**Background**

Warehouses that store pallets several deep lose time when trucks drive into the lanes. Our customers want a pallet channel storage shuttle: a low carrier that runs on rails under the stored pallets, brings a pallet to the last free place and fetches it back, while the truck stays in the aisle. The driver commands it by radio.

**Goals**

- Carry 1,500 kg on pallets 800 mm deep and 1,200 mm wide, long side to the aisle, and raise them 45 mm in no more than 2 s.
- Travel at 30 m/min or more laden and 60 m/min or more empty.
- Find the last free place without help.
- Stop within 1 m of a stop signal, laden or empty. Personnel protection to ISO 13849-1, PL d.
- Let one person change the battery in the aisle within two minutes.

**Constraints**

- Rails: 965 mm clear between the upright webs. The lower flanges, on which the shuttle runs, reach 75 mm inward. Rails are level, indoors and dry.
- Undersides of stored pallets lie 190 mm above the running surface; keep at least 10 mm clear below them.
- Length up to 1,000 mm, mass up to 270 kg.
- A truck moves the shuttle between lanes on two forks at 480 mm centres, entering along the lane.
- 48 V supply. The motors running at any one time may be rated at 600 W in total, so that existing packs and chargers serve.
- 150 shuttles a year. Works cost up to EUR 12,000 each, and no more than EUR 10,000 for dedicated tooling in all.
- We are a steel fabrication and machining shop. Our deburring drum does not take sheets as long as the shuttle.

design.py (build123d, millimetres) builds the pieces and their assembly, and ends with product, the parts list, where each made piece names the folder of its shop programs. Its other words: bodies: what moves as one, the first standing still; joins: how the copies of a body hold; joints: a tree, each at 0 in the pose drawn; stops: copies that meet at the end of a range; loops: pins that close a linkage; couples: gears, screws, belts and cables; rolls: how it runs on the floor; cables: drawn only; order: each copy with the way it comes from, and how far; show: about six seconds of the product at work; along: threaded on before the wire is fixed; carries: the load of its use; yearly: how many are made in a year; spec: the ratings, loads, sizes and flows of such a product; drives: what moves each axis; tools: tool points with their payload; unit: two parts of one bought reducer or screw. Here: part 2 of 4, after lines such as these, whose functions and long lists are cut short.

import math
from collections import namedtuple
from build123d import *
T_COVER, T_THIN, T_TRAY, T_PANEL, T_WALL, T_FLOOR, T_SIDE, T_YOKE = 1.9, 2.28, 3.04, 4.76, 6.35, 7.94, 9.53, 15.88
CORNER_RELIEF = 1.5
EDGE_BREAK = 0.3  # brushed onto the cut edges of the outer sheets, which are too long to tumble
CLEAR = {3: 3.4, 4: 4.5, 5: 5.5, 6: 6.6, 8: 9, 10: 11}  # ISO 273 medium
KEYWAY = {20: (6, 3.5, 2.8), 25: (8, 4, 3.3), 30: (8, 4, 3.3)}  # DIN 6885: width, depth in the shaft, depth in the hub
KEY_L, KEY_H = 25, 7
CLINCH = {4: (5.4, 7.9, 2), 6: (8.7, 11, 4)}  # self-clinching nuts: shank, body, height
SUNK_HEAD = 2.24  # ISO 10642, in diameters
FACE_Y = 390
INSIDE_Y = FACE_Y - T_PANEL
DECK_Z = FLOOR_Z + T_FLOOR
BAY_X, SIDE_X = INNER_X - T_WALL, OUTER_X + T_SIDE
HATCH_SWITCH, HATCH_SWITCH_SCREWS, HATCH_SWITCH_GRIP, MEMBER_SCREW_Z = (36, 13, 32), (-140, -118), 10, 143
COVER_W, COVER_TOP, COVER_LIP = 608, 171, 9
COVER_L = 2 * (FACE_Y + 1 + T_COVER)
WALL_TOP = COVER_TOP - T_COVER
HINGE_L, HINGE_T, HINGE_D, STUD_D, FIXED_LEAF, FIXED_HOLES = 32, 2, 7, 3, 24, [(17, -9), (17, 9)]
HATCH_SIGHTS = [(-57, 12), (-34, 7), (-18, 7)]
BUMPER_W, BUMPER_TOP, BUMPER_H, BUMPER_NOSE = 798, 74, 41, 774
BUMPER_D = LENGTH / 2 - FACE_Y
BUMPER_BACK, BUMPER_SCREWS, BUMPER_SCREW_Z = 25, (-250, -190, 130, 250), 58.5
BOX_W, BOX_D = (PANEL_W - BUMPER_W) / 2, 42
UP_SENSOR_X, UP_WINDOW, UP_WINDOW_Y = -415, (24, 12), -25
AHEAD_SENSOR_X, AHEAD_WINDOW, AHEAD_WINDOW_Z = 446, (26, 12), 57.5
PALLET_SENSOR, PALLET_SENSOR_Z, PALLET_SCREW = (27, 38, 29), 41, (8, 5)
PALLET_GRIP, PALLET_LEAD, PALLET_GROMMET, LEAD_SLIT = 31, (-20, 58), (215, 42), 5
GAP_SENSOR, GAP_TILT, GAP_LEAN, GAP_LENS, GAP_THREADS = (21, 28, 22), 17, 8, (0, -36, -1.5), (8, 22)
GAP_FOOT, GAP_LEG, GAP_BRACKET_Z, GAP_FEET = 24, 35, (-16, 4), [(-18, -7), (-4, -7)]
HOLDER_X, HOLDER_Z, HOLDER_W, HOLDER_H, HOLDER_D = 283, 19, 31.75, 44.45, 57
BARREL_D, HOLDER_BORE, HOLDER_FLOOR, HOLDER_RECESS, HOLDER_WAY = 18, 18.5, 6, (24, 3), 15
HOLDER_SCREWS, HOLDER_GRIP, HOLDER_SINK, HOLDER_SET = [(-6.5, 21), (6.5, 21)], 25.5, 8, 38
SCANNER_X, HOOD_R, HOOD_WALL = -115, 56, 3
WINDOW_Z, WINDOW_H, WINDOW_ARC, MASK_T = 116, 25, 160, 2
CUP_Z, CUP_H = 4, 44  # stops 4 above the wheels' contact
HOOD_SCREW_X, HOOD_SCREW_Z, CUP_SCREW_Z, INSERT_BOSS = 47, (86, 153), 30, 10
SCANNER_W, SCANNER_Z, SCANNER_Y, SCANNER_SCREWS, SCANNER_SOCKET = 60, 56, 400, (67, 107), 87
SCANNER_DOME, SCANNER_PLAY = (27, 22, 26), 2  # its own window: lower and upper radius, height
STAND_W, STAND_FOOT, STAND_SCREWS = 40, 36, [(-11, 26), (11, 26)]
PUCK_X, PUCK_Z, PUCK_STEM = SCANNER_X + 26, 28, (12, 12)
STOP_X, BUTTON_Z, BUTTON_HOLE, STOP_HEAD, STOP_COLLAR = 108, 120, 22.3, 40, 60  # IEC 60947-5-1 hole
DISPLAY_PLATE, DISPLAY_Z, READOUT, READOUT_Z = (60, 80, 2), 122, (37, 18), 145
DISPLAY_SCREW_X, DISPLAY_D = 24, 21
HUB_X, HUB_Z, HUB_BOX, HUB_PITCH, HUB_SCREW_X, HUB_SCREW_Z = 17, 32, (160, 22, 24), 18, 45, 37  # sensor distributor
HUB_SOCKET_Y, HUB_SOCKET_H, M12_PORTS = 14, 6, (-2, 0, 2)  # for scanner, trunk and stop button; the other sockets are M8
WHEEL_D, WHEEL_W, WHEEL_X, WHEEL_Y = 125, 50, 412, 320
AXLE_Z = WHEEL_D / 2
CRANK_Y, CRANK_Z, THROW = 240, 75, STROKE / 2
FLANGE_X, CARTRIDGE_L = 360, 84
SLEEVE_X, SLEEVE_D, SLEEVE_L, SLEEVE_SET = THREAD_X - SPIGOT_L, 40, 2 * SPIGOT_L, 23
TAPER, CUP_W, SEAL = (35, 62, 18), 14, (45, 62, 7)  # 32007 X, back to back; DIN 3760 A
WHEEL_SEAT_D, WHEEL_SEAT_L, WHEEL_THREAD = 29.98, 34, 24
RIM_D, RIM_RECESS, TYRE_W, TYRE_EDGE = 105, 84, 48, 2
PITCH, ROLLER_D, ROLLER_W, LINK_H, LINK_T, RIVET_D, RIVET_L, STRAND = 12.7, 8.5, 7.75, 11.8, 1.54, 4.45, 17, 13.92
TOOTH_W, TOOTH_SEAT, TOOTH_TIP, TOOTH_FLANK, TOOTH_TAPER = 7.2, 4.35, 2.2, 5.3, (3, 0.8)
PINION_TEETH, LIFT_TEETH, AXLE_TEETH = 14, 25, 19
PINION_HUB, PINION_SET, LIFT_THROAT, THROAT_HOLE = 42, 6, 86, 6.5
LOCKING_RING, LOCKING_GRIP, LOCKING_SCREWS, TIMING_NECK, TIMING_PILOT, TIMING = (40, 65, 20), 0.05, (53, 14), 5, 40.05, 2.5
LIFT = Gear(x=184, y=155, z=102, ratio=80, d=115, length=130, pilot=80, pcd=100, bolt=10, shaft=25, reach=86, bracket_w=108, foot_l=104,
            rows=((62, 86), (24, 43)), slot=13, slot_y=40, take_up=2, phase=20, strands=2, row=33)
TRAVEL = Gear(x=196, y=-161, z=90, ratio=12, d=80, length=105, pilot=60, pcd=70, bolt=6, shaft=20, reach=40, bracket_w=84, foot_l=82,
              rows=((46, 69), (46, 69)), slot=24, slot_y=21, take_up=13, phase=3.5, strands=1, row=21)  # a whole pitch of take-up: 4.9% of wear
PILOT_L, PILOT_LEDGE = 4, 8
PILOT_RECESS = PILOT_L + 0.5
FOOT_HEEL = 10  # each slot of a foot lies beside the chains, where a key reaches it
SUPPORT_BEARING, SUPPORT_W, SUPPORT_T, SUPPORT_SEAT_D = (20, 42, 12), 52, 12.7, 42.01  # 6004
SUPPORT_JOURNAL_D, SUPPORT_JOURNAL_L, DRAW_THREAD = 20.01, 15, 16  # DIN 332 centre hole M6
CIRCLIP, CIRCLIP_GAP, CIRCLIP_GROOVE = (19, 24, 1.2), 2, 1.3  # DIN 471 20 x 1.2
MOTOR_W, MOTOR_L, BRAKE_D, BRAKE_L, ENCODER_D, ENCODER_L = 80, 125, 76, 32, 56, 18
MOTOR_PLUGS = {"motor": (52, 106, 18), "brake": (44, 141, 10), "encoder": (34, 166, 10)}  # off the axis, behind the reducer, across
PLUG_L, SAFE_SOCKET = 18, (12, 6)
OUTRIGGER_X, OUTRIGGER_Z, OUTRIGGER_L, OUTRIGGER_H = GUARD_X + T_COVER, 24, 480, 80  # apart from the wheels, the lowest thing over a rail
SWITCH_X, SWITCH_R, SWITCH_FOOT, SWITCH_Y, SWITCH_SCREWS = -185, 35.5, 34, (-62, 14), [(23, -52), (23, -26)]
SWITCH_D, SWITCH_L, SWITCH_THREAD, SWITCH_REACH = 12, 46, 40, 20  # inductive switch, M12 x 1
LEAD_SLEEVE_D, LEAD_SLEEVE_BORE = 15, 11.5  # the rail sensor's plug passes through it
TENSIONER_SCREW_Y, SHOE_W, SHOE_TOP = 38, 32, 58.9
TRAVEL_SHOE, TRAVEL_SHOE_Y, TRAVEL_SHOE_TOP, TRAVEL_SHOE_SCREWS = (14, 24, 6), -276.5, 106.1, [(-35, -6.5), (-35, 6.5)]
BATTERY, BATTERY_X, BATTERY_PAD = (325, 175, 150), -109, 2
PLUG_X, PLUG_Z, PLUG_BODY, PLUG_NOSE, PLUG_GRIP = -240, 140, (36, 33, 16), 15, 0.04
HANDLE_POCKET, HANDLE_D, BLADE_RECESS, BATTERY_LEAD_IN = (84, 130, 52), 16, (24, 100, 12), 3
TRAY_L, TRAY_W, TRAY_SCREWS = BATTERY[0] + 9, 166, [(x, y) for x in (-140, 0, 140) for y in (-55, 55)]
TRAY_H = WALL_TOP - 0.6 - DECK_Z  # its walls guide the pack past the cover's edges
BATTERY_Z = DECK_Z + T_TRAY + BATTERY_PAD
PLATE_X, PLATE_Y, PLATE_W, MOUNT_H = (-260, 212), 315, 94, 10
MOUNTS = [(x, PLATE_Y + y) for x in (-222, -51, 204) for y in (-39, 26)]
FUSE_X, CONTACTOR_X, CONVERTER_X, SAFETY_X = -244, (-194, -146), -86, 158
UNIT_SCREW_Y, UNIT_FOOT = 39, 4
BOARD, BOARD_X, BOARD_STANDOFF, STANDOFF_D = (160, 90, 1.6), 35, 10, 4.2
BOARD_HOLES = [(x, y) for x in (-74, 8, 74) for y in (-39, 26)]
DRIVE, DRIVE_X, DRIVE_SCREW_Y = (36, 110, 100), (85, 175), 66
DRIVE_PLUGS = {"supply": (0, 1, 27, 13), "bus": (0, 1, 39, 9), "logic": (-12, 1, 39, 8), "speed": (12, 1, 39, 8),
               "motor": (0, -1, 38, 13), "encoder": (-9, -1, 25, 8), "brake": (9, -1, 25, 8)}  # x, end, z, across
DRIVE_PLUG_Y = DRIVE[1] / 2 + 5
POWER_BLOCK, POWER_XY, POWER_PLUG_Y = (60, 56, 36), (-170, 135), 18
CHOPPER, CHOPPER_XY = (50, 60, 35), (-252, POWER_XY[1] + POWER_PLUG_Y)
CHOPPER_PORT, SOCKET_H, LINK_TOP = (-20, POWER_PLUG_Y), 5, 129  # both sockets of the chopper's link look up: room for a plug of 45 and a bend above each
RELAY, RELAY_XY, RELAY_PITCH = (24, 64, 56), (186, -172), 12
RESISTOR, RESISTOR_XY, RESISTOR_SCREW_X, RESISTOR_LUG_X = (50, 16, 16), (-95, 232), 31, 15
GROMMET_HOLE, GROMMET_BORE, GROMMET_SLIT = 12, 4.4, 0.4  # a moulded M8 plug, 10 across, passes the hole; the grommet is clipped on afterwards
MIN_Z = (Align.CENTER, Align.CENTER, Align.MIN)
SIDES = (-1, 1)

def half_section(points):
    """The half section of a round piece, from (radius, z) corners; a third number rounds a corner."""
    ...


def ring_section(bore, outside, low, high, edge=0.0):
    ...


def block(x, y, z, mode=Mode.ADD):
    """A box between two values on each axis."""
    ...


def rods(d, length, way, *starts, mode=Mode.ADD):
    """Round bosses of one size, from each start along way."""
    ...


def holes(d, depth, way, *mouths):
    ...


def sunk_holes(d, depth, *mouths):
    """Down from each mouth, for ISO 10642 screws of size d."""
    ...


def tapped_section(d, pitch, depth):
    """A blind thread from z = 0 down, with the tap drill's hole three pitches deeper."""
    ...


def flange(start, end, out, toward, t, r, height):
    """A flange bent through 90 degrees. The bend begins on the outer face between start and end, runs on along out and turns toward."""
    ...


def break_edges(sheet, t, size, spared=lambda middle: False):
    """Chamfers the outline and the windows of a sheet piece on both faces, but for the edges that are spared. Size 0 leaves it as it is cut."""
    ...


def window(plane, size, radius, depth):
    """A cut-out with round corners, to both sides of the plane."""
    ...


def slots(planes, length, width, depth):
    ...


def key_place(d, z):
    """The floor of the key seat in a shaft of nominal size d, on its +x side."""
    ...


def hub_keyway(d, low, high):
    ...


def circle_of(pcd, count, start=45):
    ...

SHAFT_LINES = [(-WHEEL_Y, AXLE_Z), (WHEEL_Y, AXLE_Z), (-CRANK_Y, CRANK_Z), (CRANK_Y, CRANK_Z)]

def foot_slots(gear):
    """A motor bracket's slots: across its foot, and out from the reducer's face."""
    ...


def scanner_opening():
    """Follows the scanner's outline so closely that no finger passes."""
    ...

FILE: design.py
def plain_bore(d, low, high):
    return [(d / 2 + 0.5, high), (d / 2, high - 0.5), (d / 2, low + 0.5), (d / 2 + 0.5, low)]


def pitch_radius(teeth):
    return PITCH / 2 / math.sin(math.pi / teeth)


def tip_radius(teeth):
    return round(pitch_radius(teeth) + TOOTH_TIP, 1)


def flank_radius(teeth):
    """Midway between the narrowest and the widest gap of ISO 606."""
    return round((0.12 * (teeth + 2) + 0.008 * (teeth ** 2 + 180)) * ROLLER_D / 2, 1)


def tooth_gap(teeth):
    """One gap of an ISO 606 sprocket, about +x: the seat's middle, the seat's end and the flank's end beyond the tips, on the +y side."""
    roller, seating = Vector(pitch_radius(teeth), 0), 130 - 90 / teeth
    normal = Vector(-1, 0).rotate(Axis.Z, -seating / 2)
    seat_end, flank_centre = roller + normal * TOOTH_SEAT, roller + normal * (TOOTH_SEAT + flank_radius(teeth))
    return roller - Vector(TOOTH_SEAT, 0), seat_end, flank_centre + (seat_end - flank_centre).rotate(Axis.Z, math.degrees(TOOTH_FLANK / flank_radius(teeth)))


def rim_width(gear):
    return TOOTH_W + (gear.strands - 1) * STRAND


def cut_teeth(gear, teeth, z):
    root, seat, flank = [(p.X, p.Y) for p in tooth_gap(teeth)]
    with BuildSketch() as gap:
        with BuildLine():
            ThreePointArc((seat[0], -seat[1]), root, seat)
            RadiusArc(seat, flank, -flank_radius(teeth))
            Line(flank, (flank[0], -flank[1]))
            RadiusArc((flank[0], -flank[1]), (seat[0], -seat[1]), -flank_radius(teeth))
        make_face()
    with BuildSketch(Plane.XY.offset(z)) as gaps:
        with PolarLocations(0, teeth):
            add(gap.sketch)
    extrude(gaps.sketch, amount=rim_width(gear) / 2 + 1, both=True, mode=Mode.SUBTRACT)


def toothed_rim(gear, teeth, z):
    r, (run, taper), half = tip_radius(teeth), TOOTH_TAPER, rim_width(gear) / 2
    return [(r - run, z + half), (r, z + half - taper), (r, z - half + taper), (r - run, z - half)]


def strand_groove(teeth, throat, z):
    """Between the two rows of teeth of a duplex wheel."""
    r, (run, taper), half = tip_radius(teeth), TOOTH_TAPER, (STRAND - TOOTH_W) / 2
    side = [(r + run, half + 2 * taper), (r - run, half), (throat / 2, half)]
    return [*[(x, z + h) for x, h in side], *[(x, z - h) for x, h in side[::-1]]]


def sleeve_outline(gear=None, teeth=0):
    r, end, rim = SLEEVE_D / 2, SLEEVE_L / 2, []
    if gear:
        row, half = gear.row / 2, rim_width(gear) / 2
        rim = [(r, row + half), *toothed_rim(gear, teeth, row), (r, row - half)]
    return [(r - 0.5, end), (r, end - 0.5), *rim, (r, 0.5 - end), (r - 0.5, -end)]


SLEEVE_SETS, LIFT_SETS = (SLEEVE_SET, -SLEEVE_SET), (LIFT.row / 2, -SLEEVE_SET)  # one of the lift sprocket's set screws lies between its rows of teeth


def sleeve(set_screws, gear=None, teeth=0):
    """Couples a stub or a crank to a cross shaft. A sprocket's teeth lie half a row off its middle."""
    with BuildPart() as hub:
        revolve(half_section(sleeve_outline(gear, teeth) + plain_bore(25, -SLEEVE_L / 2, SLEEVE_L / 2)[::-1]), Axis.Z)
        hub_keyway(25, -SLEEVE_L / 2, SLEEVE_L / 2)
        holes(6, SLEEVE_D, (-1, 0, 0), *[(0, 0, z) for z in set_screws])
        if gear:
            cut_teeth(gear, teeth, gear.row / 2)
        if gear is LIFT:
            revolve(half_section(strand_groove(teeth, LIFT_THROAT, gear.row / 2)), Axis.Z, mode=Mode.SUBTRACT)
            holes(THROAT_HOLE, LIFT_THROAT, (-1, 0, 0), (-SLEEVE_D / 2, 0, gear.row / 2))
    return hub.part


def make_coupling_sleeve():
    return sleeve(SLEEVE_SETS)


def make_lift_sprocket():
    return sleeve(LIFT_SETS, LIFT, LIFT_TEETH)


def make_axle_sprocket():
    return sleeve(SLEEVE_SETS, TRAVEL, AXLE_TEETH)


def timing_outline():
    r, half = LIFT_THROAT / 2, rim_width(LIFT) / 2
    return [(r - 0.5, half + TIMING_NECK), (r, half + TIMING_NECK - 0.5), (r, half), *toothed_rim(LIFT, LIFT_TEETH, 0)]


def timing_bore():
    pilot, seat, half = TIMING_PILOT / 2, LOCKING_RING[1] / 2, rim_width(LIFT) / 2
    floor = LOCKING_RING[2] - half
    return [(pilot + 0.5, half + TIMING_NECK), (pilot, half + TIMING_NECK - 0.5), (pilot, floor), (seat, floor), (seat, 0.5 - half), (seat + 0.5, -half)]


def make_timing_sprocket():
    """About its chain's middle plane. Its neck centres it on a coupling sleeve, and a locking assembly clamps it there."""
    with BuildPart() as wheel:
        revolve(half_section(timing_outline() + timing_bore()[::-1]), Axis.Z)
        revolve(half_section(strand_groove(LIFT_TEETH, LIFT_THROAT, 0)), Axis.Z, mode=Mode.SUBTRACT)
        cut_teeth(LIFT, LIFT_TEETH, 0)
    return wheel.part


def pinion_outline(gear):
    r, width = PINION_HUB / 2, rim_width(gear)
    return [*toothed_rim(gear, PINION_TEETH, gear.row - width / 2), (r, gear.row - width), (r, 0.5), (r - 0.5, 0)]


def pinion(gear):
    middle = gear.row - rim_width(gear) / 2
    with BuildPart() as wheel:
        revolve(half_section(pinion_outline(gear) + plain_bore(gear.shaft, 0, gear.row)[::-1]), Axis.Z)
        hub_keyway(gear.shaft, 0, gear.row)
        holes(6, PINION_HUB, (-1, 0, 0), (0, 0, PINION_SET))
        cut_teeth(gear, PINION_TEETH, middle)
        if gear is LIFT:
            revolve(half_section(strand_groove(PINION_TEETH, PINION_HUB, middle)), Axis.Z, mode=Mode.SUBTRACT)
    return wheel.part


def make_lift_pinion():
    return pinion(LIFT)


def make_travel_pinion():
    return pinion(TRAVEL)


# ---------------------------------------------------------------- bought: drive wheel
def rim_outline():
    r = RIM_D / 2
    return [(r - 0.5, WHEEL_W), (r, WHEEL_W - 0.5), (r, 0.5), (r - 0.5, 0)]


def rim_bore():
    r = RIM_RECESS / 2
    return [(r + 2, WHEEL_W), (r, WHEEL_W - 2), (r, WHEEL_SEAT_L), *plain_bore(30, 0, WHEEL_SEAT_L)]


def make_wheel_hub():
    with BuildPart() as hub:
        revolve(half_section(rim_outline() + rim_bore()[::-1]), Axis.Z)
        hub_keyway(30, 0, WHEEL_SEAT_L)
    return hub.part


def make_tyre():
    """About its middle plane."""
    r, big, half = RIM_D / 2, WHEEL_D / 2, TYRE_W / 2
    with BuildPart() as tyre:
        with BuildSketch(Plane.XZ):
            with BuildLine():
                Polyline((big - 0.4, half - TYRE_EDGE), (big - TYRE_EDGE, half), (r, half), (r, -half), (big - TYRE_EDGE, -half), (big - 0.4, TYRE_EDGE - half))
                ThreePointArc((big - 0.4, TYRE_EDGE - half), (big, 0), (big - 0.4, half - TYRE_EDGE))
            make_face()
        revolve(axis=Axis.Z)
    return tyre.part


# ---------------------------------------------------------------- brackets
def motor_bracket(gear):
    """About the reducer's axis, on its flange; +x points down to the foot."""
    drop, half = gear.z - DECK_Z - T_SIDE, gear.bracket_w / 2
    with BuildPart() as bracket:
        with BuildSketch() as outline:
            with Locations(((drop - half) / 2, 0)):
                Rectangle(drop + half, 2 * half)
            fillet(outline.vertices().group_by(Axis.X)[0], 16)
            Circle(gear.pilot / 2 - PILOT_LEDGE, mode=Mode.SUBTRACT)
        extrude(amount=T_SIDE)
        holes(gear.pilot, PILOT_RECESS, (0, 0, 1), (0, 0, 0))
        holes(CLEAR[gear.bolt], T_SIDE, (0, 0, 1), *circle_of(gear.pcd, 4))
    return bracket.part


def bracket_foot(gear):
    """Lies flat: x runs out from the reducer's flange. The heel leaves a land for the bracket's second weld."""
    with BuildPart() as foot:
        with BuildSketch():
            with Locations(((gear.foot_l - FOOT_HEEL) / 2, 0)):
                RectangleRounded(gear.foot_l + FOOT_HEEL, gear.bracket_w, 4)
            with Locations(*[(row, y) for y, row in foot_slots(gear)]):
                SlotOverall(gear.slot, CLEAR[8], rotation=90, mode=Mode.SUBTRACT)
        extrude(amount=T_SIDE)
    return foot.part


def make_lift_bracket():
    return motor_bracket(LIFT)


def make_lift_support():
    """About the reducer's axis, on its shaft's shoulder; +x points down to the foot."""
    with BuildPart() as support:
        with BuildSketch():
            Rectangle(LIFT.z - DECK_Z - T_SIDE, SUPPORT_W, align=(Align.MIN, Align.CENTER))
            Circle(SUPPORT_W / 2)
            Circle(SUPPORT_SEAT_D / 2, mode=Mode.SUBTRACT)
        extrude(amount=SUPPORT_T)
    return support.part


def make_lift_foot():
    return bracket_foot(LIFT)


def make_travel_bracket():
    return motor_bracket(TRAVEL)


def make_travel_foot():
    return bracket_foot(TRAVEL)


def make_scanner_stand():
    """Its face lies on y = 0, its foot on z = 0 toward +y."""
    bend, top = 2 * T_THIN, SCANNER_Z + SCANNER_W - DECK_Z
    with BuildPart() as stand:
        block((-STAND_W / 2, STAND_W / 2), (0, T_THIN), (bend, top))
        flange((-STAND_W / 2, 0, bend), (STAND_W / 2, 0, bend), (0, 0, -1), (0, 1, 0), T_THIN, T_THIN, STAND_FOOT)
        holes(CLEAR[5], T_THIN, (0, 1, 0), *[(0, 0, z - DECK_Z) for z in SCANNER_SCREWS])
        holes(16, T_THIN, (0, 1, 0), (0, 0, SCANNER_SOCKET - DECK_Z))
        holes(CLEAR[5], T_THIN, (0, 0, 1), *STAND_SCREWS)
    return stand.part


def make_switch_bracket():
    """Its face lies on x = 0 around the crank shaft, its foot on z = 0 toward +x."""
    bend, shaft = 2 * T_THIN, CRANK_Z - DECK_Z
    with BuildPart() as bracket:
        block((0, T_THIN), SWITCH_Y, (bend, shaft + SWITCH_R + 14))
        flange((0, SWITCH_Y[0], bend), (0, SWITCH_Y[1], bend), (0, 0, -1), (1, 0, 0), T_THIN, T_THIN, SWITCH_FOOT)
        slots([Plane((0, 20, shaft), x_dir=(0, 1, 0), z_dir=(1, 0, 0))], 72, 32, T_THIN)
        holes(SWITCH_D + 0.3, T_THIN, (1, 0, 0), *[(0, 0, shaft + s * SWITCH_R) for s in SIDES])
        holes(CLEAR[5], T_THIN, (0, 0, 1), *SWITCH_SCREWS)
    return bracket.part


def gap_sensor_place():
    """In its bracket: on the lens, tipped up."""
    return Pos(GAP_LENS) * Rot(-GAP_TILT, 0, 0)


def make_gap_bracket():
    """Its foot lies on the panel at y = 0, and the middle of the box's window on x = 0, z = 0."""
    t, side, (low, high) = T_COVER, GAP_SENSOR[0] / 2, GAP_BRACKET_Z
    with BuildPart() as bracket:
        block((-GAP_FOOT, side - t), (-t, 0), GAP_BRACKET_Z)
        flange((side - t, 0, low), (side - t, 0, high), (1, 0, 0), (0, -1, 0), t, t, GAP_LEG)
        holes(CLEAR[4], t, (0, -1, 0), *[(x, 0, z) for x, z in GAP_FEET])
        holes(CLEAR[3], t, (1, 0, 0), *[(gap_sensor_place() * Pos(side, y, 0)).position for y in GAP_THREADS])
    return bracket.part


def make_battery_tray():
    x = TRAY_L / 2 - 2 * T_TRAY
    with BuildPart() as tray:
        Box(2 * x, TRAY_W, T_TRAY, align=MIN_Z)
        for s in SIDES:
            flange((s * x, -TRAY_W / 2, 0), (s * x, TRAY_W / 2, 0), (s, 0, 0), (0, 0, 1), T_TRAY, T_TRAY, TRAY_H)
        sunk_holes(3, T_TRAY, *[(x, y, T_TRAY) for x, y in TRAY_SCREWS])
    return tray.part


def make_battery_pad():
    with BuildPart() as pad:
        with BuildSketch():
            RectangleRounded(BATTERY[0] - 5, TRAY_W - 6, 8)
        extrude(amount=BATTERY_PAD)
    return pad.part


UNIT_SCREWS = [(x, e * UNIT_SCREW_Y) for x in (FUSE_X, *CONTACTOR_X, CONVERTER_X, SAFETY_X) for e in SIDES]


def make_electronics_plate():
    with BuildPart() as plate:
        with BuildSketch():
            with Locations((sum(PLATE_X) / 2, 0)):
                RectangleRounded(PLATE_X[1] - PLATE_X[0], PLATE_W, 5)
            for d, places in ((CLEAR[4], [(x, y - PLATE_Y) for x, y in MOUNTS]), (CLINCH[4][0], UNIT_SCREWS), (STANDOFF_D, [(BOARD_X + x, y) for x, y in BOARD_HOLES])):
                with Locations(*places):
                    Circle(d / 2, mode=Mode.SUBTRACT)
        extrude(amount=T_COVER)
    return plate.part


def make_control_board():
    with BuildPart() as board:
        with BuildSketch():
            Rectangle(*BOARD[:2])
            with Locations(*BOARD_HOLES):
                Circle(3.2 / 2, mode=Mode.SUBTRACT)
        extrude(amount=BOARD[2])
    return board.part


# ---------------------------------------------------------------- ends; y = 0 is the panel's face, and -y points away from it
def bumper(hand, edge):
    """Its top lies on z = 0. The rear one (hand -1) has the scanner's notch and the screws on its other side."""
    t, bend, down = T_THIN, 2 * T_THIN, (0, 0, -1)
    half, nose, front, notch = BUMPER_W / 2, BUMPER_NOSE / 2, bend - BUMPER_D, SCANNER_W / 2 + 3
    skirt, lead_z = (-BUMPER_H, -bend - CORNER_RELIEF), PALLET_LEAD[1] - BUMPER_TOP
    with BuildPart() as bar:
        with BuildSketch():
            Polygon((-nose, front), (nose, front), (half, -BOX_D), (half, -bend), (-half, -bend), (-half, -BOX_D), align=None)
            with Locations((hand * SCANNER_X, 0)):
                RectangleRounded(2 * notch, 2 * (SCANNER_Y - FACE_Y + notch), 8, mode=Mode.SUBTRACT)
        extrude(amount=-t)
        flange((-nose, front, 0), (nose, front, 0), (0, -1, 0), down, t, t, BUMPER_H)
        block((bend - half, half - bend), (-BUMPER_D, t - BUMPER_D), skirt)
        for s in SIDES:
            flange((s * (half - bend), -BUMPER_D, skirt[0]), (s * (half - bend), -BUMPER_D, skirt[1]), (s, 0, 0), (0, 1, 0), t, t, BUMPER_D - 0.5)
            flange((hand * SCANNER_X + s * notch, -bend, 0), (s * nose, -bend, 0), (0, 1, 0), down, t, t, BUMPER_BACK)
            holes(GROMMET_HOLE, t, (-s, 0, 0), (s * half, PALLET_LEAD[0], lead_z))
            block((s * half, s * (half - t)), (PALLET_LEAD[0], 0), (lead_z - LEAD_SLIT / 2, lead_z + LEAD_SLIT / 2), Mode.SUBTRACT)  # it slides on over the lead
        holes(CLINCH[6][0], t, (0, -1, 0), *[(hand * x, 0, BUMPER_SCREW_Z - BUMPER_TOP) for x in BUMPER_SCREWS])
        break_edges(bar, t, edge, spared=lambda middle: abs(abs(middle.X) - nose) < 0.01)  # the short ends of the bends are drawn square
    return bar.part


def make_front_bumper(edge=EDGE_BREAK):
    return bumper(1, edge)


def make_rear_bumper(edge=EDGE_BREAK):
    return bumper(-1, edge)


def end_box(side):
    """Its top lies on z = 0 and its welded edge on x = 0."""
    t, bend, down = T_THIN, 2 * T_THIN, (0, 0, -1)
    x, y, skirt = side * (BOX_W - bend), bend - BOX_D, (-BUMPER_H, -bend - CORNER_RELIEF)
    short_x, short_y = x - side * CORNER_RELIEF, y + CORNER_RELIEF
    with BuildPart() as box:
        block((0, x), (y, -0.3), (-t, 0))
        block((short_x, x), (y, short_y), (-t, 0), Mode.SUBTRACT)
        flange((0, y, 0), (short_x, y, 0), (0, -1, 0), down, t, t, BUMPER_H)
        flange((x, short_y, 0), (x, -0.3, 0), (side, 0, 0), down, t, t, BUMPER_H)
        block((short_x, side * (BOX_W - t - 0.3)), (-BOX_D, t - BOX_D), skirt)
        block((side * BOX_W, side * (BOX_W - t)), (short_y, t - BOX_D), skirt)
        if side < 0:
            window(Plane((UP_SENSOR_X + BUMPER_W / 2, UP_WINDOW_Y, 0)), UP_WINDOW, 2, t)
        else:
            window(Plane((AHEAD_SENSOR_X - BUMPER_W / 2, -BOX_D, AHEAD_WINDOW_Z - BUMPER_TOP), (1, 0, 0), (0, 1, 0)), AHEAD_WINDOW, 2, t)
    return box.part


def make_left_box():
    return end_box(-1)


def make_right_box():
    return end_box(1)


def half_round(radius, low, high, mode=Mode.ADD):
    with BuildSketch(Plane.XY.offset(low)) as outline:
        Circle(radius)
        Rectangle(2 * radius, radius, align=(Align.CENTER, Align.MIN), mode=Mode.SUBTRACT)
    extrude(outline.sketch, amount=high - low, mode=mode)


def insert_bosses(heights):
    half = INSERT_BOSS / 2
    for s in SIDES:
        for z in heights:
            block((s * (HOOD_SCREW_X - half), s * (HOOD_R - 2)), (-INSERT_BOSS, 0), (z - half, z + half))
    holes(5, 8, (0, -1, 0), *[(s * HOOD_SCREW_X, 0, z) for s in SIDES for z in heights])


def make_scanner_hood():
    """Stands on the bumper's top, z = 0. The scanner looks out through an open slot, and its own window is wiped through it."""
    top, low, inside = COVER_TOP - BUMPER_TOP, WINDOW_Z - BUMPER_TOP, HOOD_R - HOOD_WALL
    slot = Rot(0, 0, -90 - WINDOW_ARC / 2) * ring_section(2 * inside - 2, 2 * HOOD_R + 2, low, low + WINDOW_H)
    with BuildPart() as hood:
        half_round(HOOD_R, 0, top)
        fillet(hood.edges().filter_by(GeomType.CIRCLE).group_by(Axis.Z)[-1], 2)
        half_round(inside, 0, top - HOOD_WALL, Mode.SUBTRACT)
        revolve(slot, Axis.Z, WINDOW_ARC, mode=Mode.SUBTRACT)
        insert_bosses([z - BUMPER_TOP for z in HOOD_SCREW_Z])
        block((-HOOD_R, HOOD_R), (FACE_Y - COVER_L / 2 - 0.8, 0), (top - COVER_LIP - 0.5, top), Mode.SUBTRACT)
    return hood.part


def make_scanner_mask():
    """Matt black behind the hood's slot, so that the panel throws no light back. Lies flat: x across the lane, y up from the rail."""
    (low, high), opening, boss = HOOD_SCREW_Z, scanner_opening(), INSERT_BOSS + 1
    with BuildPart() as mask:
        with BuildSketch():
            with Locations((0, (low + high) / 2)):
                Rectangle(2 * (HOOD_R - HOOD_WALL) - 1, high - low + INSERT_BOSS)
            with Locations((0, SCANNER_Z)):
                add(opening, mode=Mode.SUBTRACT)
            with Locations(*[(s * HOOD_R, z) for s in SIDES for z in HOOD_SCREW_Z]):
                Rectangle(2 * (HOOD_R - HOOD_SCREW_X) + boss, boss, mode=Mode.SUBTRACT)
        extrude(amount=MASK_T)
    return mask.part


def make_scanner_cup():
    with BuildPart() as cup:
        half_round(HOOD_R, 0, CUP_H)
        fillet(cup.edges().filter_by(GeomType.CIRCLE).group_by(Axis.Z)[0], 2)
        half_round(HOOD_R - HOOD_WALL, HOOD_WALL, CUP_H, Mode.SUBTRACT)
        insert_bosses([CUP_SCREW_Z - CUP_Z])
        holes(5, HOOD_WALL, (0, 0, 1), *[(x, -36, 0) for x in (-20, -10, 0, 10, 20)])  # for sound and drainage
    return cup.part


def make_sensor_holder():
    """About the sensor's axis, its back on z = 0; +y is up."""
    half = HOLDER_W / 2
    with BuildPart() as holder:
        block((-half, half), (-half, HOLDER_H - half), (0, HOLDER_D))
        holes(HOLDER_WAY, HOLDER_D, (0, 0, 1), (0, 0, 0))
        holes(HOLDER_BORE, HOLDER_D, (0, 0, 1), (0, 0, HOLDER_FLOOR))
        holes(*HOLDER_RECESS, (0, 0, -1), (0, 0, HOLDER_D))
        with Locations(*[(x, y, HOLDER_D) for x, y in HOLDER_SCREWS]):
            CounterBoreHole(CLEAR[4] / 2, HOLDER_SINK / 2, HOLDER_D - HOLDER_GRIP, HOLDER_D)
        holes(4, half, (1, 0, 0), (0, 0, HOLDER_SET))
    return holder.part


def make_display_plate():
    with BuildPart() as plate:
        with BuildSketch():
            RectangleRounded(*DISPLAY_PLATE[:2], 3)
            with Locations((0, READOUT_Z - DISPLAY_Z)):
                RectangleRounded(READOUT[0] + 0.6, READOUT[1] + 0.6, 2, mode=Mode.SUBTRACT)
        extrude(amount=DISPLAY_PLATE[2])
    return plate.part


# ---------------------------------------------------------------- bought: gearmotors, about their axis with the flange on z = 0
def carrier_size(gear):
    return gear.d - 24, gear.length - 45


def reducer_case(gear):
    (drum, deep), neck, adapter = carrier_size(gear), gear.shaft + 10.1, gear.length - 25
    with BuildPart() as case:
        rods(gear.pilot - 0.04, PILOT_L, (0, 0, 1), (0, 0, 0))
        rods(gear.d, adapter, (0, 0, -1), (0, 0, 0))
        with BuildSketch(Plane.XY.offset(-adapter)):
            RectangleRounded(MOTOR_W, MOTOR_W, 8)
        extrude(amount=adapter - gear.length)
        holes(neck, 30, (0, 0, -1), (0, 0, PILOT_L))
        holes(drum + 1, deep - 21, (0, 0, -1), (0, 0, -22))
        holes(30, gear.length, (0, 0, -1), (0, 0, 0))
        holes(gear.bolt, 16, (0, 0, -1), *circle_of(gear.pcd, 4))
    return case.part


def reducer_output(gear):
    (drum, deep), (width, depth, _) = carrier_size(gear), KEYWAY[gear.shaft]
    with BuildPart() as output:
        rods(gear.shaft - 0.02, gear.reach, (0, 0, 1), (0, 0, 0))
        chamfer(output.edges().group_by(Axis.Z)[-1], 1)
        rods(gear.shaft + 10, 27, (0, 0, -1), (0, 0, PILOT_L))
        rods(drum, deep - 22.1, (0, 0, -1), (0, 0, -22.1))
        holes(16.1, deep - 30, (0, 0, 1), (0, 0, -deep))
        with BuildSketch(key_place(gear.shaft, gear.reach / 2 + 3)):
            SlotOverall(gear.reach - 12, width - 0.02)
        extrude(amount=min(width, KEY_H))
    return output.part


def motor_plug(name, z):
    """A locking socket beside the axis; its mouth points along +x."""
    y, behind, across = MOTOR_PLUGS[name]
    block((-across / 2, across / 2), (20, y + across / 2), (z - behind - across / 2, z - behind + across / 2))
    rods(across - 2, PLUG_L, (1, 0, 0), (0, y, z - behind))

def make_motor():
    """Its flange lies on z = 0, as for the brake and the encoder that follow it."""
    with BuildPart() as motor:
        with BuildSketch() as outline:
            Rectangle(MOTOR_W, MOTOR_W)
            chamfer(outline.vertices(), 13)
        extrude(amount=-MOTOR_L)
        with BuildSketch():
            RectangleRounded(MOTOR_W, MOTOR_W, 8)
        extrude(amount=-10)
        motor_plug("motor", 0)
        holes(45, MOTOR_L - 36, (0, 0, -1), (0, 0, -18))
        holes(20.1, MOTOR_L, (0, 0, -1), (0, 0, 0))
    return motor.part


def make_brake():
    with BuildPart() as brake:
        rods(BRAKE_D, BRAKE_L, (0, 0, -1), (0, 0, -MOTOR_L))
        motor_plug("brake", 0)
        holes(58, 6.4, (0, 0, -1), (0, 0, -MOTOR_L - 3.8))
        holes(21, BRAKE_L, (0, 0, -1), (0, 0, -MOTOR_L))
    return brake.part


def encoder(safe):
    """The safety encoder has a second socket, on its end."""
    top = -MOTOR_L - BRAKE_L
    with BuildPart() as case:
        rods(ENCODER_D, ENCODER_L, (0, 0, -1), (0, 0, top))
        fillet(case.edges().group_by(Axis.Z)[0], 3)
        motor_plug("encoder", 0)
        if safe:
            rods(*SAFE_SOCKET, (0, 0, -1), (0, 0, top - ENCODER_L))
        holes(42, ENCODER_L - 4, (0, 0, -1), (0, 0, top))
    return case.part


def make_travel_encoder():
    return encoder(True)


def make_lift_encoder():
    return encoder(False)


def motor_rotor(gear):
    """Sun shaft, magnet drum, brake disc and code disc; z = 0 is the motor's flange."""
    sun, down = gear.length - 31, (0, 0, -1)
    with BuildPart() as rotor:
        rods(16, sun, (0, 0, 1), (0, 0, 0))
        rods(20, MOTOR_L + 12, down, (0, 0, 0))
        rods(44, MOTOR_L - 36.2, down, (0, 0, -18.1))
        rods(56, 6, down, (0, 0, -MOTOR_L - 4))
        rods(10, BRAKE_L + 10, down, (0, 0, -MOTOR_L))
        rods(38, 1, down, (0, 0, -MOTOR_L - BRAKE_L - 7))
    return rotor.part


def make_lift_reducer():
    return reducer_case(LIFT)


def make_lift_output():
    """Its long shaft ends in a journal for the support's bearing, with a groove for the circlip."""
    groove = LIFT.reach + SUPPORT_BEARING[2]
    with BuildPart() as output:
        add(reducer_output(LIFT))
        rods(SUPPORT_JOURNAL_D, SUPPORT_JOURNAL_L, (0, 0, 1), (0, 0, LIFT.reach))
        chamfer(output.edges().group_by(Axis.Z)[-1], 0.5)
        revolve(ring_section(CIRCLIP[0], LIFT.shaft, groove, groove + CIRCLIP_GROOVE), Axis.Z, mode=Mode.SUBTRACT)
        revolve(Pos(0, 0, LIFT.reach + SUPPORT_JOURNAL_L) * tapped_section(6, 1, DRAW_THREAD), Axis.Z, mode=Mode.SUBTRACT)
    return output.part


def make_lift_rotor():
    return motor_rotor(LIFT)


def make_travel_reducer():
    return reducer_case(TRAVEL)


def make_travel_output():
    return reducer_output(TRAVEL)


def make_travel_rotor():
    return motor_rotor(TRAVEL)


# ---------------------------------------------------------------- bought: chains, about their sprocket's axis; x along the lane, y up
def straight_run(start, end, links):
    return [start + (end - start) * (k / links) for k in range(1, links)]


def shoe_run(start, end, links, shoe):
    """A slack run, pressed up at the roller nearest the shoe until it is taut."""
    if start.X > end.X:
        return shoe_run(end, start, links, shoe)[::-1]
    before, span = round((shoe - start.X) / PITCH), (end - start).length
    near, far = before * PITCH, (links - before) * PITCH
    rise = math.degrees(math.acos((near ** 2 + span ** 2 - far ** 2) / (2 * near * span)))
    top = start + (end - start).normalized().rotate(Axis.Z, rise) * near
    return [*straight_run(start, top, before), top, *straight_run(top, end, links - before)]


def chain_rollers(gear, centre, teeth, timing=0.0, shoes=(None, None)):
    """The rollers' centres, counter-clockwise: in the gaps of each wheel, and along the two runs. shoes: where along the lane one presses on either run."""
    wheels = [(Vector(0, 0), teeth, timing - 90), (Vector(gear.y - centre[0], gear.z - centre[1]), PINION_TEETH, gear.phase - 90)]
    span = wheels[1][0]
    way = math.degrees(math.atan2(span.Y, span.X))
    slant = math.degrees(math.acos((pitch_radius(teeth) - pitch_radius(PINION_TEETH)) / span.length))
    wraps = []
    for (at, count, phase), (start, end) in zip(wheels, ((way + slant, way + 360 - slant), (way - slant, way + slant))):
        step = 360 / count
        gaps = range(round((start - phase) / step), round((end - phase) / step) + 1)
        wraps.append([at + Vector(pitch_radius(count), 0).rotate(Axis.Z, phase + k * step) for k in gaps])
    rollers = []
    for wrap, following, shoe in zip(wraps, wraps[::-1], shoes):
        run = wrap[-1], following[0], round((following[0] - wrap[-1]).length / PITCH)
        rollers += wrap + (straight_run(*run) if shoe is None else shoe_run(*run, shoe - centre[0]))
    return rollers


def chain(gear, *wheel, **more):
    rollers = chain_rollers(gear, *wheel, **more)
    links = [Location((a + b) / 2, math.degrees(math.atan2(b.Y - a.Y, b.X - a.X))) for a, b in zip(rollers, rollers[1:] + rollers[:1])]
    strands, rivet = [(k - (gear.strands - 1) / 2) * STRAND for k in range(gear.strands)], RIVET_L + (gear.strands - 1) * STRAND
    with BuildPart() as loop:
        with Locations(*[roller + Vector(0, 0, z) for roller in rollers for z in strands]):
            Cylinder(ROLLER_D / 2, ROLLER_W + LINK_T)
        for layer in (0, 1):  # inner links, then the lower outer links with their pins
            with BuildSketch() as plate:
                Rectangle(PITCH, LINK_H - 2.8 - layer)
                with GridLocations(PITCH, 0, 2, 1):
                    Circle((LINK_H - layer) / 2)
            low = ROLLER_W / 2 + layer * LINK_T
            plates = [Pos(0, 0, middle + z) * link * plate.sketch.face() for link in links[layer::2] for middle in strands for z in (low, -low - LINK_T)]
            extrude(plates, amount=LINK_T, dir=(0, 0, 1), clean=False)
        add([Pos(roller) * Pos(0, 0, -rivet / 2) * Solid.make_cylinder(RIVET_D / 2, rivet) for roller in rollers], clean=False)
    return loop.part


def make_travel_chain():
    return chain(TRAVEL, (-WHEEL_Y, AXLE_Z), AXLE_TEETH, shoes=(None, TRAVEL_SHOE_Y))


def make_front_lift_chain():
    return chain(LIFT, (-CRANK_Y, CRANK_Z), LIFT_TEETH, timing=TIMING, shoes=(0, None))


def make_rear_lift_chain():
    return chain(LIFT, (CRANK_Y, CRANK_Z), LIFT_TEETH)


def make_chain_tensioner():
    """A sprung shoe in its case, up against the long chain's slack lower run."""
    top = SHOE_TOP - DECK_Z
    with BuildPart() as shoe:
        Box(22, 2 * TENSIONER_SCREW_Y + 14, UNIT_FOOT, align=MIN_Z)
        Box(SHOE_W + 4, 60, 22, align=MIN_Z)
        with BuildSketch(Plane.YZ):
            with BuildLine():
                Polyline((-27, top - 8), (-27, 20), (27, 20), (27, top - 8))
                ThreePointArc((27, top - 8), (0, top), (-27, top - 8))
            make_face()
        extrude(amount=SHOE_W / 2, both=True)
        holes(CLEAR[5], UNIT_FOOT, (0, 0, 1), *[(0, e * TENSIONER_SCREW_Y) for e in SIDES])
    return shoe.part


def make_travel_tensioner():
    """A spring box beside the travel chain. Its arm reaches over the lower run, and its shoe carries the upper run clear of the crank shaft."""
    (width, length, rise), top = TRAVEL_SHOE, TRAVEL_SHOE_TOP - DECK_Z
    half, back = length / 2, top - rise
    with BuildPart() as shoe:
        block((-44, -12), (-13, 13), (0, UNIT_FOOT))
        block((-26, -12), (-10, 10), (0, top - 30))
        rods(10, back, (0, 0, 1), (-19, 0, 0))
        block((-25, width / 2), (-7, 7), (back - 7, back))
        with BuildSketch(Plane.YZ):
            with BuildLine():
                Polyline((-half, back + 2), (-half, back - 2), (half, back - 2), (half, back + 2))
                ThreePointArc((half, back + 2), (0, top), (-half, back + 2))
            make_face()
        extrude(amount=width / 2, both=True)
        holes(CLEAR[5], UNIT_FOOT, (0, 0, 1), *TRAVEL_SHOE_SCREWS)
    return shoe.part


# ---------------------------------------------------------------- bought: electrics
def plug_section(grip=0.0):
    """Two bevelled corners key the plug; the socket is narrower by its contact springs' grip."""
    with BuildSketch() as section:
        Rectangle(PLUG_BODY[0] - grip, PLUG_BODY[2] - grip)
        chamfer(section.vertices().group_by(Axis.Y)[-1], 3)
    return section.sketch


def make_battery():
    (length, width, height), (across, along, deep), (recess, recess_l, recess_h) = BATTERY, HANDLE_POCKET, BLADE_RECESS
    socket = Solid.extrude(plug_section(PLUG_GRIP).face(), (0, 0, PLUG_NOSE))
    with BuildPart() as pack:
        Box(*BATTERY, align=MIN_Z)
        fillet(pack.edges().filter_by(Axis.Z), 8)
        chamfer(pack.edges().group_by(Axis.Z)[0], BATTERY_LEAD_IN)
        window(Plane((0, 0, height)), (across, along), 10, deep)
        rods(HANDLE_D, along, (0, 1, 0), (0, -along / 2, height - 1 - HANDLE_D / 2))  # over its centre of mass, with 35 for the fingers under it
        window(Plane((-length / 2, 0, height)), (2 * recess, recess_l), 8, recess_h)  # under the hatch's left slot
        for x, d in HATCH_SIGHTS:
            holes(d, 1, (0, 0, -1), (x - BATTERY_X, 0, height))
        with Locations(Plane((PLUG_X - BATTERY_X, width / 2, PLUG_Z - BATTERY_Z), x_dir=(1, 0, 0), z_dir=(0, -1, 0))):
            add(socket, mode=Mode.SUBTRACT)
    return pack.part


def make_battery_plug():
    """Its nose lies in the pack's socket, behind y = 0."""
    with BuildPart() as plug:
        extrude(Plane.XZ.offset(PLUG_NOSE) * plug_section(), amount=-PLUG_NOSE - PLUG_BODY[1])
        for y in (18, 24):
            block((-19, 19), (y, y + 2), (-9, 9))
    return plug.part


def footed(width, length, height):
    """A case with a screw foot at each end of y."""
    Box(min(width, 24), 2 * UNIT_SCREW_Y + 12, UNIT_FOOT, align=MIN_Z)
    Box(width, length, height, align=MIN_Z)
    holes(CLEAR[4], UNIT_FOOT, (0, 0, 1), *[(0, e * UNIT_SCREW_Y) for e in SIDES])


FUSE_TOP, CONTACTOR_TOP, CONVERTER_TOP, SAFETY_TOP, POWER_TOP, STUD_Y = 32, 68, 41, 51, POWER_BLOCK[2] + 8, 12
SUPPLY_Z = DRIVE_PLUGS["supply"][2]


def make_main_fuse():
    with BuildPart() as fuse:
        footed(24, 60, FUSE_TOP - 10)
        block((-6, 6), (-18, 18), (FUSE_TOP - 10, FUSE_TOP - 6))
        rods(8, FUSE_TOP, (0, 0, 1), *[(0, e * STUD_Y, 0) for e in SIDES])
    return fuse.part


def make_contactor():
    with BuildPart() as contactor:
        footed(24, 44, 8)
        rods(42, CONTACTOR_TOP - 10, (0, 0, 1), (0, 0, 0))
        rods(8, CONTACTOR_TOP, (0, 0, 1), *[(0, e * STUD_Y, 0) for e in SIDES])
        block((-18, 8), (-1, 1), (0, CONTACTOR_TOP))
        block((11, 19), (-5, 5), (0, CONTACTOR_TOP - 4))
    return contactor.part


def make_converter():
    with BuildPart() as converter:
        footed(60, 64, CONVERTER_TOP - 6)
        for x in range(-12, 13, 6):
            block((x - 1.5, x + 1.5), (-32, 32), (CONVERTER_TOP - 14, CONVERTER_TOP), Mode.SUBTRACT)
        for s in SIDES:
            block((s * 18, s * 28), (-16, 16), (0, CONVERTER_TOP))
    return converter.part


def make_safety_controller():
    with BuildPart() as controller:
        footed(68, 66, SAFETY_TOP - 6)
        for e in SIDES:
            block((-30, 30), (e * 19, e * 29), (0, SAFETY_TOP))
    return controller.part


def make_servo_drive():
    width, length, height = DRIVE
    with BuildPart() as drive:
        Box(16, 2 * DRIVE_SCREW_Y + 12, UNIT_FOOT, align=MIN_Z)
        Box(*DRIVE, align=MIN_Z)
        for z in range(14, height - 8, 10):
            block((width / 2 - 7, width / 2), (8 - length / 2, length / 2 - 8), (z, z + 5), Mode.SUBTRACT)
        for x, end, z, across in DRIVE_PLUGS.values():
            rods(across, DRIVE_PLUG_Y, (0, end, 0), (x, 0, z - DECK_Z))
        holes(CLEAR[4], UNIT_FOOT, (0, 0, 1), *[(0, e * DRIVE_SCREW_Y) for e in SIDES])
    return drive.part


def make_power_block():
    length, width, height = POWER_BLOCK
    with BuildPart() as fuses:
        Box(length + 24, 20, UNIT_FOOT, align=MIN_Z)
        Box(*POWER_BLOCK, align=MIN_Z)
        rods(8, POWER_TOP, (0, 0, 1), *[(s * 15, 0, 0) for s in SIDES])
        rods(14, length / 2 + 5, (1, 0, 0), *[(0, e * POWER_PLUG_Y, SUPPLY_Z - DECK_Z) for e in SIDES])
        rods(12, height + SOCKET_H, (0, 0, 1), CHOPPER_PORT)
        holes(CLEAR[4], UNIT_FOOT, (0, 0, 1), *[(s * (length / 2 + 6), 0) for s in SIDES])
    return fuses.part


def make_brake_chopper():
    _, length, height = CHOPPER
    with BuildPart() as chopper:
        footed(*CHOPPER)
        for x in range(-18, 19, 9):
            block((x - 2, x + 2), (-length / 2, length / 2), (height - 10, height), Mode.SUBTRACT)
        rods(12, height + SOCKET_H, (0, 0, 1), (0, 0, 0))
    return chopper.part


def make_brake_relay():
    width, length, height = RELAY
    with BuildPart() as relay:
        footed(width, length, height - 6)
        block((-6, 6), (2 - length / 2, length / 2 - 2), (0, height))
    return relay.part


def make_precharge_resistor():
    _, width, height = RESISTOR
    with BuildPart() as resistor:
        Box(2 * RESISTOR_SCREW_X + 12, width, UNIT_FOOT, align=MIN_Z)
        Box(*RESISTOR, align=MIN_Z)
        rods(4, width / 2 + 4, (0, 1, 0), *[(s * RESISTOR_LUG_X, 0, height / 2) for s in SIDES])
        holes(CLEAR[4], UNIT_FOOT, (0, 0, 1), *[(s * RESISTOR_SCREW_X, 0) for s in SIDES])
    return resistor.part


def make_hatch_switch():
    """Its back lies on y = 0 and its screws on z = 0; its top looks at the shut hatch."""
    (width, deep, high), (left, right), top = HATCH_SWITCH, HATCH_SWITCH_SCREWS, WALL_TOP - 2 - MEMBER_SCREW_Z
    with BuildPart() as switch:
        block(((left + right - width) / 2, (left + right + width) / 2), (0, deep), (top - high, top))
        holes(CLEAR[4], deep, (0, 1, 0), *[(x, 0, 0) for x in HATCH_SWITCH_SCREWS])
        holes(8, deep, (0, 1, 0), *[(x, HATCH_SWITCH_GRIP, 0) for x in HATCH_SWITCH_SCREWS])
    return switch.part


def make_distributor():
    """Its back lies on y = 0, its body toward +y, its nine sockets on top."""
    length, deep, high = HUB_BOX
    with BuildPart() as box:
        block((-length / 2, length / 2), (0, deep), (-high / 2, high / 2))
        for k in range(-4, 5):
            rods(12 if k in M12_PORTS else 8, high / 2 + HUB_SOCKET_H, (0, 0, 1), (k * HUB_PITCH, HUB_SOCKET_Y, 0))
        holes(CLEAR[4], deep, (0, 1, 0), *[(s * HUB_SCREW_X, 0, HUB_SCREW_Z - HUB_Z) for s in SIDES])
        holes(8, deep, (0, 1, 0), *[(s * HUB_SCREW_X, 16, HUB_SCREW_Z - HUB_Z) for s in SIDES])
    return box.part


def make_scanner():
    """Stands on z = 0 about its mirror's axis, its back toward +y."""
    half = SCANNER_W / 2
    with BuildPart() as scanner:
        Box(SCANNER_W, SCANNER_W, SCANNER_W, align=MIN_Z)
        fillet(scanner.edges().filter_by(Axis.Z), 7)
        with Locations((0, 0, SCANNER_W)):
            Cone(*SCANNER_DOME, align=MIN_Z)
        rods(12, half + 6, (0, 1, 0), (0, 0, SCANNER_SOCKET - SCANNER_Z))
        holes(5, 10, (0, -1, 0), *[(0, half, z - SCANNER_Z) for z in SCANNER_SCREWS])
    return scanner.part


def make_pallet_sensor():
    width, deep, high = PALLET_SENSOR
    with BuildPart() as sensor:
        block((-width / 2, width / 2), (-deep, 0), (0, high))
        chamfer(sensor.edges().filter_by(Axis.X).group_by(Axis.Z)[-1], 2)
        screws = [(s * PALLET_SCREW[0], -deep, PALLET_SCREW[1]) for s in SIDES]
        holes(CLEAR[4], deep, (0, 1, 0), *screws)
        holes(7.6, deep - PALLET_GRIP, (0, 1, 0), *screws)
        window(Plane((0, UP_WINDOW_Y, high)), (20, 9), 3, 0.8)
    return sensor.part


def make_gap_sensor():
    """Its lens lies on the origin and looks along -y."""
    width, deep, high = GAP_SENSOR
    with BuildPart() as sensor:
        block((-width / 2, width / 2), (0, deep), (-high / 2, high / 2))
        chamfer(sensor.edges().filter_by(Axis.X), 1.5)
        window(Plane((0, 0, 0), (1, 0, 0), (0, 1, 0)), (18, 9), 3, 0.8)
        holes(3, 8, (-1, 0, 0), *[(width / 2, y, 0) for y in GAP_THREADS])
    return sensor.part


def make_corner_sensor():
    with BuildPart() as sensor:
        rods(BARREL_D, 50, (0, 0, 1), (0, 0, 0))
        chamfer(sensor.edges().group_by(Axis.Z)[-1], 0.8)
        holes(13, 0.6, (0, 0, -1), (0, 0, 50))
    return sensor.part


def make_proximity_switch():
    """Its sensing face lies on z = 0."""
    with BuildPart() as switch:
        rods(SWITCH_D, SWITCH_THREAD, (0, 0, 1), (0, 0, 0))
        rods(9, SWITCH_L, (0, 0, 1), (0, 0, 0))
    return switch.part


def puck(length):
    with BuildPart() as unit:
        rods(26, length, (0, 0, 1), (0, 0, 0))
        fillet(unit.edges().group_by(Axis.Z)[-1], 3)
        rods(*PUCK_STEM, (0, 0, -1), (0, 0, 0))
    return unit.part


def make_sounder():
    return puck(20)


def make_antenna():
    return puck(25)


def make_stop_head():
    r = STOP_HEAD / 2
    with BuildPart() as head:
        with BuildSketch(Plane.XZ):
            with BuildLine():
                Polyline((r, 19), (r, 13), (r - 2, 12), (8, 12), (8, 2), (0, 2), (0, 25))
                ThreePointArc((0, 25), (r * 0.7, 23), (r, 19))
            make_face()
        revolve(axis=Axis.Z)
    return head.part


def make_stop_body():
    with BuildPart() as body:
        revolve(half_section([(0, 2), (8.05, 2), (8.05, 8), (13, 8), (14.5, 6), (14.5, 0), (11, 0), (11, -20), (0, -20)]), Axis.Z)
    return body.part


def make_stop_collar():
    with BuildPart() as collar:
        revolve(ring_section(BUTTON_HOLE, STOP_COLLAR, 0, 1), Axis.Z)
    return collar.part


def make_key_switch():
    with BuildPart() as switch:
        revolve(half_section([(0, 12), (9, 12), (9, 8), (13, 8), (14.5, 6), (14.5, 0), (11, 0), (11, -20), (0, -20)]), Axis.Z)
        with BuildSketch(Plane.YZ.offset(-1)):
            with Locations((0, 22)):
                RectangleRounded(20, 22, 6)
            with Locations((0, 27)):
                Circle(2.5, mode=Mode.SUBTRACT)
        extrude(amount=2)
    return switch.part


CONTACT_L = 38


def make_contact_block():
    """Screws onto a button from behind; z = 0 lies on the panel."""
    with BuildPart() as contacts:
        rods(30, 8, (0, 0, -1), (0, 0, 0))
        block((-15, 15), (-19, 19), (-CONTACT_L, -8))
        holes(22, 18, (0, 0, -1), (0, 0, 0))
    return contacts.part


def make_display():
    """z = 0 is the panel's inner face."""
    with BuildPart() as display:
        block((-30, 30), (-14, 14), (-DISPLAY_D, 0))
        with BuildSketch():
            RectangleRounded(*READOUT, 2)
        extrude(amount=T_PANEL + DISPLAY_PLATE[2])
        holes(CLEAR[3], DISPLAY_D, (0, 0, -1), *[(s * DISPLAY_SCREW_X, 0) for s in SIDES])
    return display.part


def make_rubber_mount():
    with BuildPart() as mount:
        rods(15, MOUNT_H, (0, 0, 1), (0, 0, 0))
        rods(4, 6, (0, 0, -1), (0, 0, 0))
        holes(4, 5, (0, 0, -1), (0, 0, MOUNT_H))
    return mount.part


def make_eyebolt():
    """DIN 580 M10."""
    with BuildPart() as eye:
        revolve(half_section([(0, -17), (5, -17), (5, 0), (12.5, 0), (12.5, 4), (8, 9), (0, 9)]), Axis.Z)
        with Locations(Plane((0, 0, 23), x_dir=(0, 0, -1), z_dir=(1, 0, 0))):
            Torus(17.5, 5)
    return eye.part


# ---------------------------------------------------------------- bought: standard parts
def ring(bore, outside, height, edge=0.0):
    with BuildPart() as part:
        revolve(ring_section(bore, outside, 0, height, edge), Axis.Z)
    return part.part


def make_circlip():
    """Without its lugs"""
    bore, outside, t = CIRCLIP
    with BuildPart() as circlip:
        revolve(ring_section(bore, outside, 0, t), Axis.Z)
        block((0, outside), (-CIRCLIP_GAP / 2, CIRCLIP_GAP / 2), (0, t), Mode.SUBTRACT)
    return circlip.part


def hex_socket(across, top, depth):
    with BuildSketch(Plane.XY.offset(top)) as socket:
        RegularPolygon(across / 2, 6, major_radius=False)
    extrude(socket.sketch, amount=-depth, mode=Mode.SUBTRACT)


def screw(name):
    """An ISO 4762, 7380, 10642 or 4026 screw by its name."""
    standard, size = name.split()
    d, length = map(int, size[1:].split("x"))
    r = d / 2
    if standard == "ISO4762":
        head, key = {3: (5.5, 2.5), 4: (7, 3), 5: (8.5, 4), 6: (10, 5), 8: (13, 6), 10: (16, 8), 12: (18, 10)}[d]
        top, depth, outline = d, 0.55 * d, [(r, 0), (head / 2, 0), (head / 2, 0.9 * d), (0.45 * head, d)]
    elif standard == "ISO7380":
        head, key = {4: (7.6, 2.5), 5: (9.5, 3), 6: (10.5, 4), 8: (14, 5), 10: (17.5, 6)}[d]
        top = 0.55 * d
        depth, outline = 0.35 * d, [(r, 0), (head / 2, 0), (head / 2, 0.15 * top), (0.45 * head, 0.4 * top), (0.36 * head, 0.75 * top), (0.24 * head, top)]
    elif standard == "ISO10642":
        key, top, depth, outline = {3: 2, 8: 5}[d], 0, 0.4 * d, [(r, -0.62 * d), (SUNK_HEAD * r, 0)]
    else:
        key, top, depth, outline = r, 0, 0.39 * length, [(r, 0)]
    with BuildPart() as part:
        revolve(half_section([(0, -length), (0.8 * r, -length), (r, 0.2 * r - length), *outline, (0, top)]), Axis.Z)
        hex_socket(key, top, depth)
    return part.part


def nut(d, across, height):
    with BuildPart() as part:
        with BuildSketch():
            RegularPolygon(across / 2, 6, major_radius=False)
            Circle(d / 2, mode=Mode.SUBTRACT)
        extrude(amount=height)
    return part.part


def locknut(d, outside, high):
    """DIN 981, its bearing face on top."""
    with BuildPart() as slotted:
        revolve(half_section([(d / 2, 0), (outside / 2, 0), (outside / 2, high - 2), (d / 2 + 4, high), (d / 2, high)]), Axis.Z)
        with PolarLocations(outside / 2, 4):
            Box(4, 5, high, align=MIN_Z, mode=Mode.SUBTRACT)
    return slotted.part


def make_bearing_cone():
    """With its rollers and cage; the narrow face lies on z = 0."""
    r, width = TAPER[0] / 2, TAPER[2]
    with BuildPart() as cone:
        revolve(half_section([(r, 0.4), (r + 0.4, 0), (22, 0), (25.8, 1.5), (28.9, CUP_W), (25, CUP_W + 2), (25, width), (r + 1, width), (r, width - 1)]), Axis.Z)
    return cone.part


def make_bearing_cup():
    r = TAPER[1] / 2
    with BuildPart() as cup:
        revolve(half_section([(25.5, 0), (r - 1, 0), (r, 1), (r, CUP_W - 0.4), (r - 0.4, CUP_W), (28.97, CUP_W)]), Axis.Z)
    return cup.part


def make_shaft_seal():
    """Its back lies on z = 0, its lip toward -z."""
    r, big, width = SEAL[0] / 2, SEAL[1] / 2, SEAL[2]
    with BuildPart() as seal:
        revolve(half_section([(r + 1, 0), (big, 0), (big, 1 - width), (big - 0.5, -width), (big - 2, -width), (big - 2, -2), (r + 3, -2), (r + 3, -6), (r, -5.5), (r, -4.5)]), Axis.Z)
    return seal.part


def make_locking_assembly():
    """Its slit cone rings are drawn as one, spread by the screws, whose heads lie below z = 0."""
    (bore, outside, width), (pcd, count) = LOCKING_RING, LOCKING_SCREWS
    with BuildPart() as lock:
        revolve(ring_section(bore - LOCKING_GRIP, outside + LOCKING_GRIP, 0, width, 0.5), Axis.Z)
        rods(10, 6, (0, 0, -1), *circle_of(pcd, count))
    return lock.part


def make_key():
    with BuildPart() as key:
        with BuildSketch():
            SlotOverall(KEY_L, KEYWAY[25][0])
        extrude(amount=KEY_H)
    return key.part


def clinch_nut(d):
    shank, body, height = CLINCH[d]
    with BuildPart() as clinch:
        revolve(half_section([(d / 2, -0.9), (shank / 2, -0.9), (shank / 2, 0), (body / 2, 0), (body / 2, height), (d / 2, height)]), Axis.Z)
    return clinch.part


def make_hinge_stud():
    with BuildPart() as pin:
        rods(STUD_D, 8, (0, 0, 1), (0, 0, 0))
        chamfer(pin.edges().group_by(Axis.Z)[-1], 0.45)
    return pin.part


def make_insert():
    with BuildPart() as insert:
        revolve(ring_section(4, 5, -6, 0), Axis.Z)
    return insert.part


def lipped_section(hole, bore, wall, collar):
    """Its flange lies on z = 0, and its snap lip behind the wall."""
    r, b = hole / 2, bore / 2
    return half_section([(b, -wall - 3), (r - 0.5, -wall - 3), (r + 0.4, -wall - 1), (r + 0.4, -wall), (r, -wall), (r, 0), (r + collar, 0), (r + collar, 1.5), (b, 1.5)])


def grommet(wall):
    with BuildPart() as part:
        revolve(lipped_section(GROMMET_HOLE, GROMMET_BORE, wall, 1.25), Axis.Z)
        block((-GROMMET_SLIT / 2, GROMMET_SLIT / 2), (0, GROMMET_HOLE), (-wall - 3, 1.5), Mode.SUBTRACT)
    return part.part


def make_cable_sleeve():
    """Lines the way through the outrigger, the guard and both walls of one side."""
    with BuildPart() as sleeve:
        revolve(lipped_section(LEAD_SLEEVE_D, LEAD_SLEEVE_BORE, OUTRIGGER_X + T_FLOOR - BAY_X, 2), Axis.Z)
    return sleeve.part


def make_blanking_plug():
    """Shuts the spare lead hole of an outrigger and its guard."""
    with BuildPart() as plug:
        revolve(lipped_section(LEAD_SLEEVE_D + 1, 0, T_FLOOR + T_COVER, 2), Axis.Z)
    return plug.part


def cable_clip(d, rise):
    """A self-adhesive clip for a cable along y, rise above its pad."""
    with BuildPart() as clip:
        with BuildSketch(Plane.XZ):
            Rectangle(4, rise, align=(Align.CENTER, Align.MIN))
            with Locations((0, rise)):
                Circle(d / 2 + 1.3)
                Circle(d / 2 + 0.1, mode=Mode.SUBTRACT)
                Rectangle(0.6 * d, d, align=(Align.CENTER, Align.MIN), mode=Mode.SUBTRACT)
        extrude(amount=6, both=True)
        Box(28, 28, 1.4, align=MIN_Z)
    return clip.part


# ---------------------------------------------------------------- places
def at(origin, z, x=None):
    """A place with its z axis along z."""
    return Plane(origin, x_dir=x, z_dir=z).location


def on_axis(side, x, y, z):
    """On a cross axis, x from the middle plane: z points outward and x down."""
    return at((side * x, y, z), (side, 0, 0), (0, 0, -1))


def along_lane(x, y=0.0, z=0.0):
    """For yokes and chains: x along the lane, y up."""
    return at((x, y, z), (1, 0, 0), (0, 1, 0))


def on_side(side, x):
    """For walls and guards, x from the middle plane: z points outward and y up."""
    return at((side * x, 0, 0), (side, 0, 0), (0, side, 0))


def across_lane(y):
    """For panels and cross members: x across, y up, the plate in front of y."""
    return at((0, y, 0), (0, -1, 0), (1, 0, 0))


def on_face(end, x, z, out=0.0):
    """On an end face, upright, with -y pointing away from the shuttle."""
    return Location((x, end * (FACE_Y + out), z), 90 + 90 * end)


def out_of(end, x, z, out=0.0):
    """On an end face, with z pointing away from the shuttle and y up."""
    return at((x, end * (FACE_Y + out), z), (0, end, 0), (-end, 0, 0))


def into(end, x, z, inside=0.0):
    """On an end panel's inner face, with z pointing into the shuttle."""
    return at((x, end * (INSIDE_Y - inside), z), (0, -end, 0), (1, 0, 0))


FLIP = Rot(180, 0, 0)
STATIONS = [on_axis(s, FLANGE_X, y, z) for y, z in SHAFT_LINES for s in SIDES]  # wheels 1 to 4, then cranks 1 to 4; left before right, front before rear
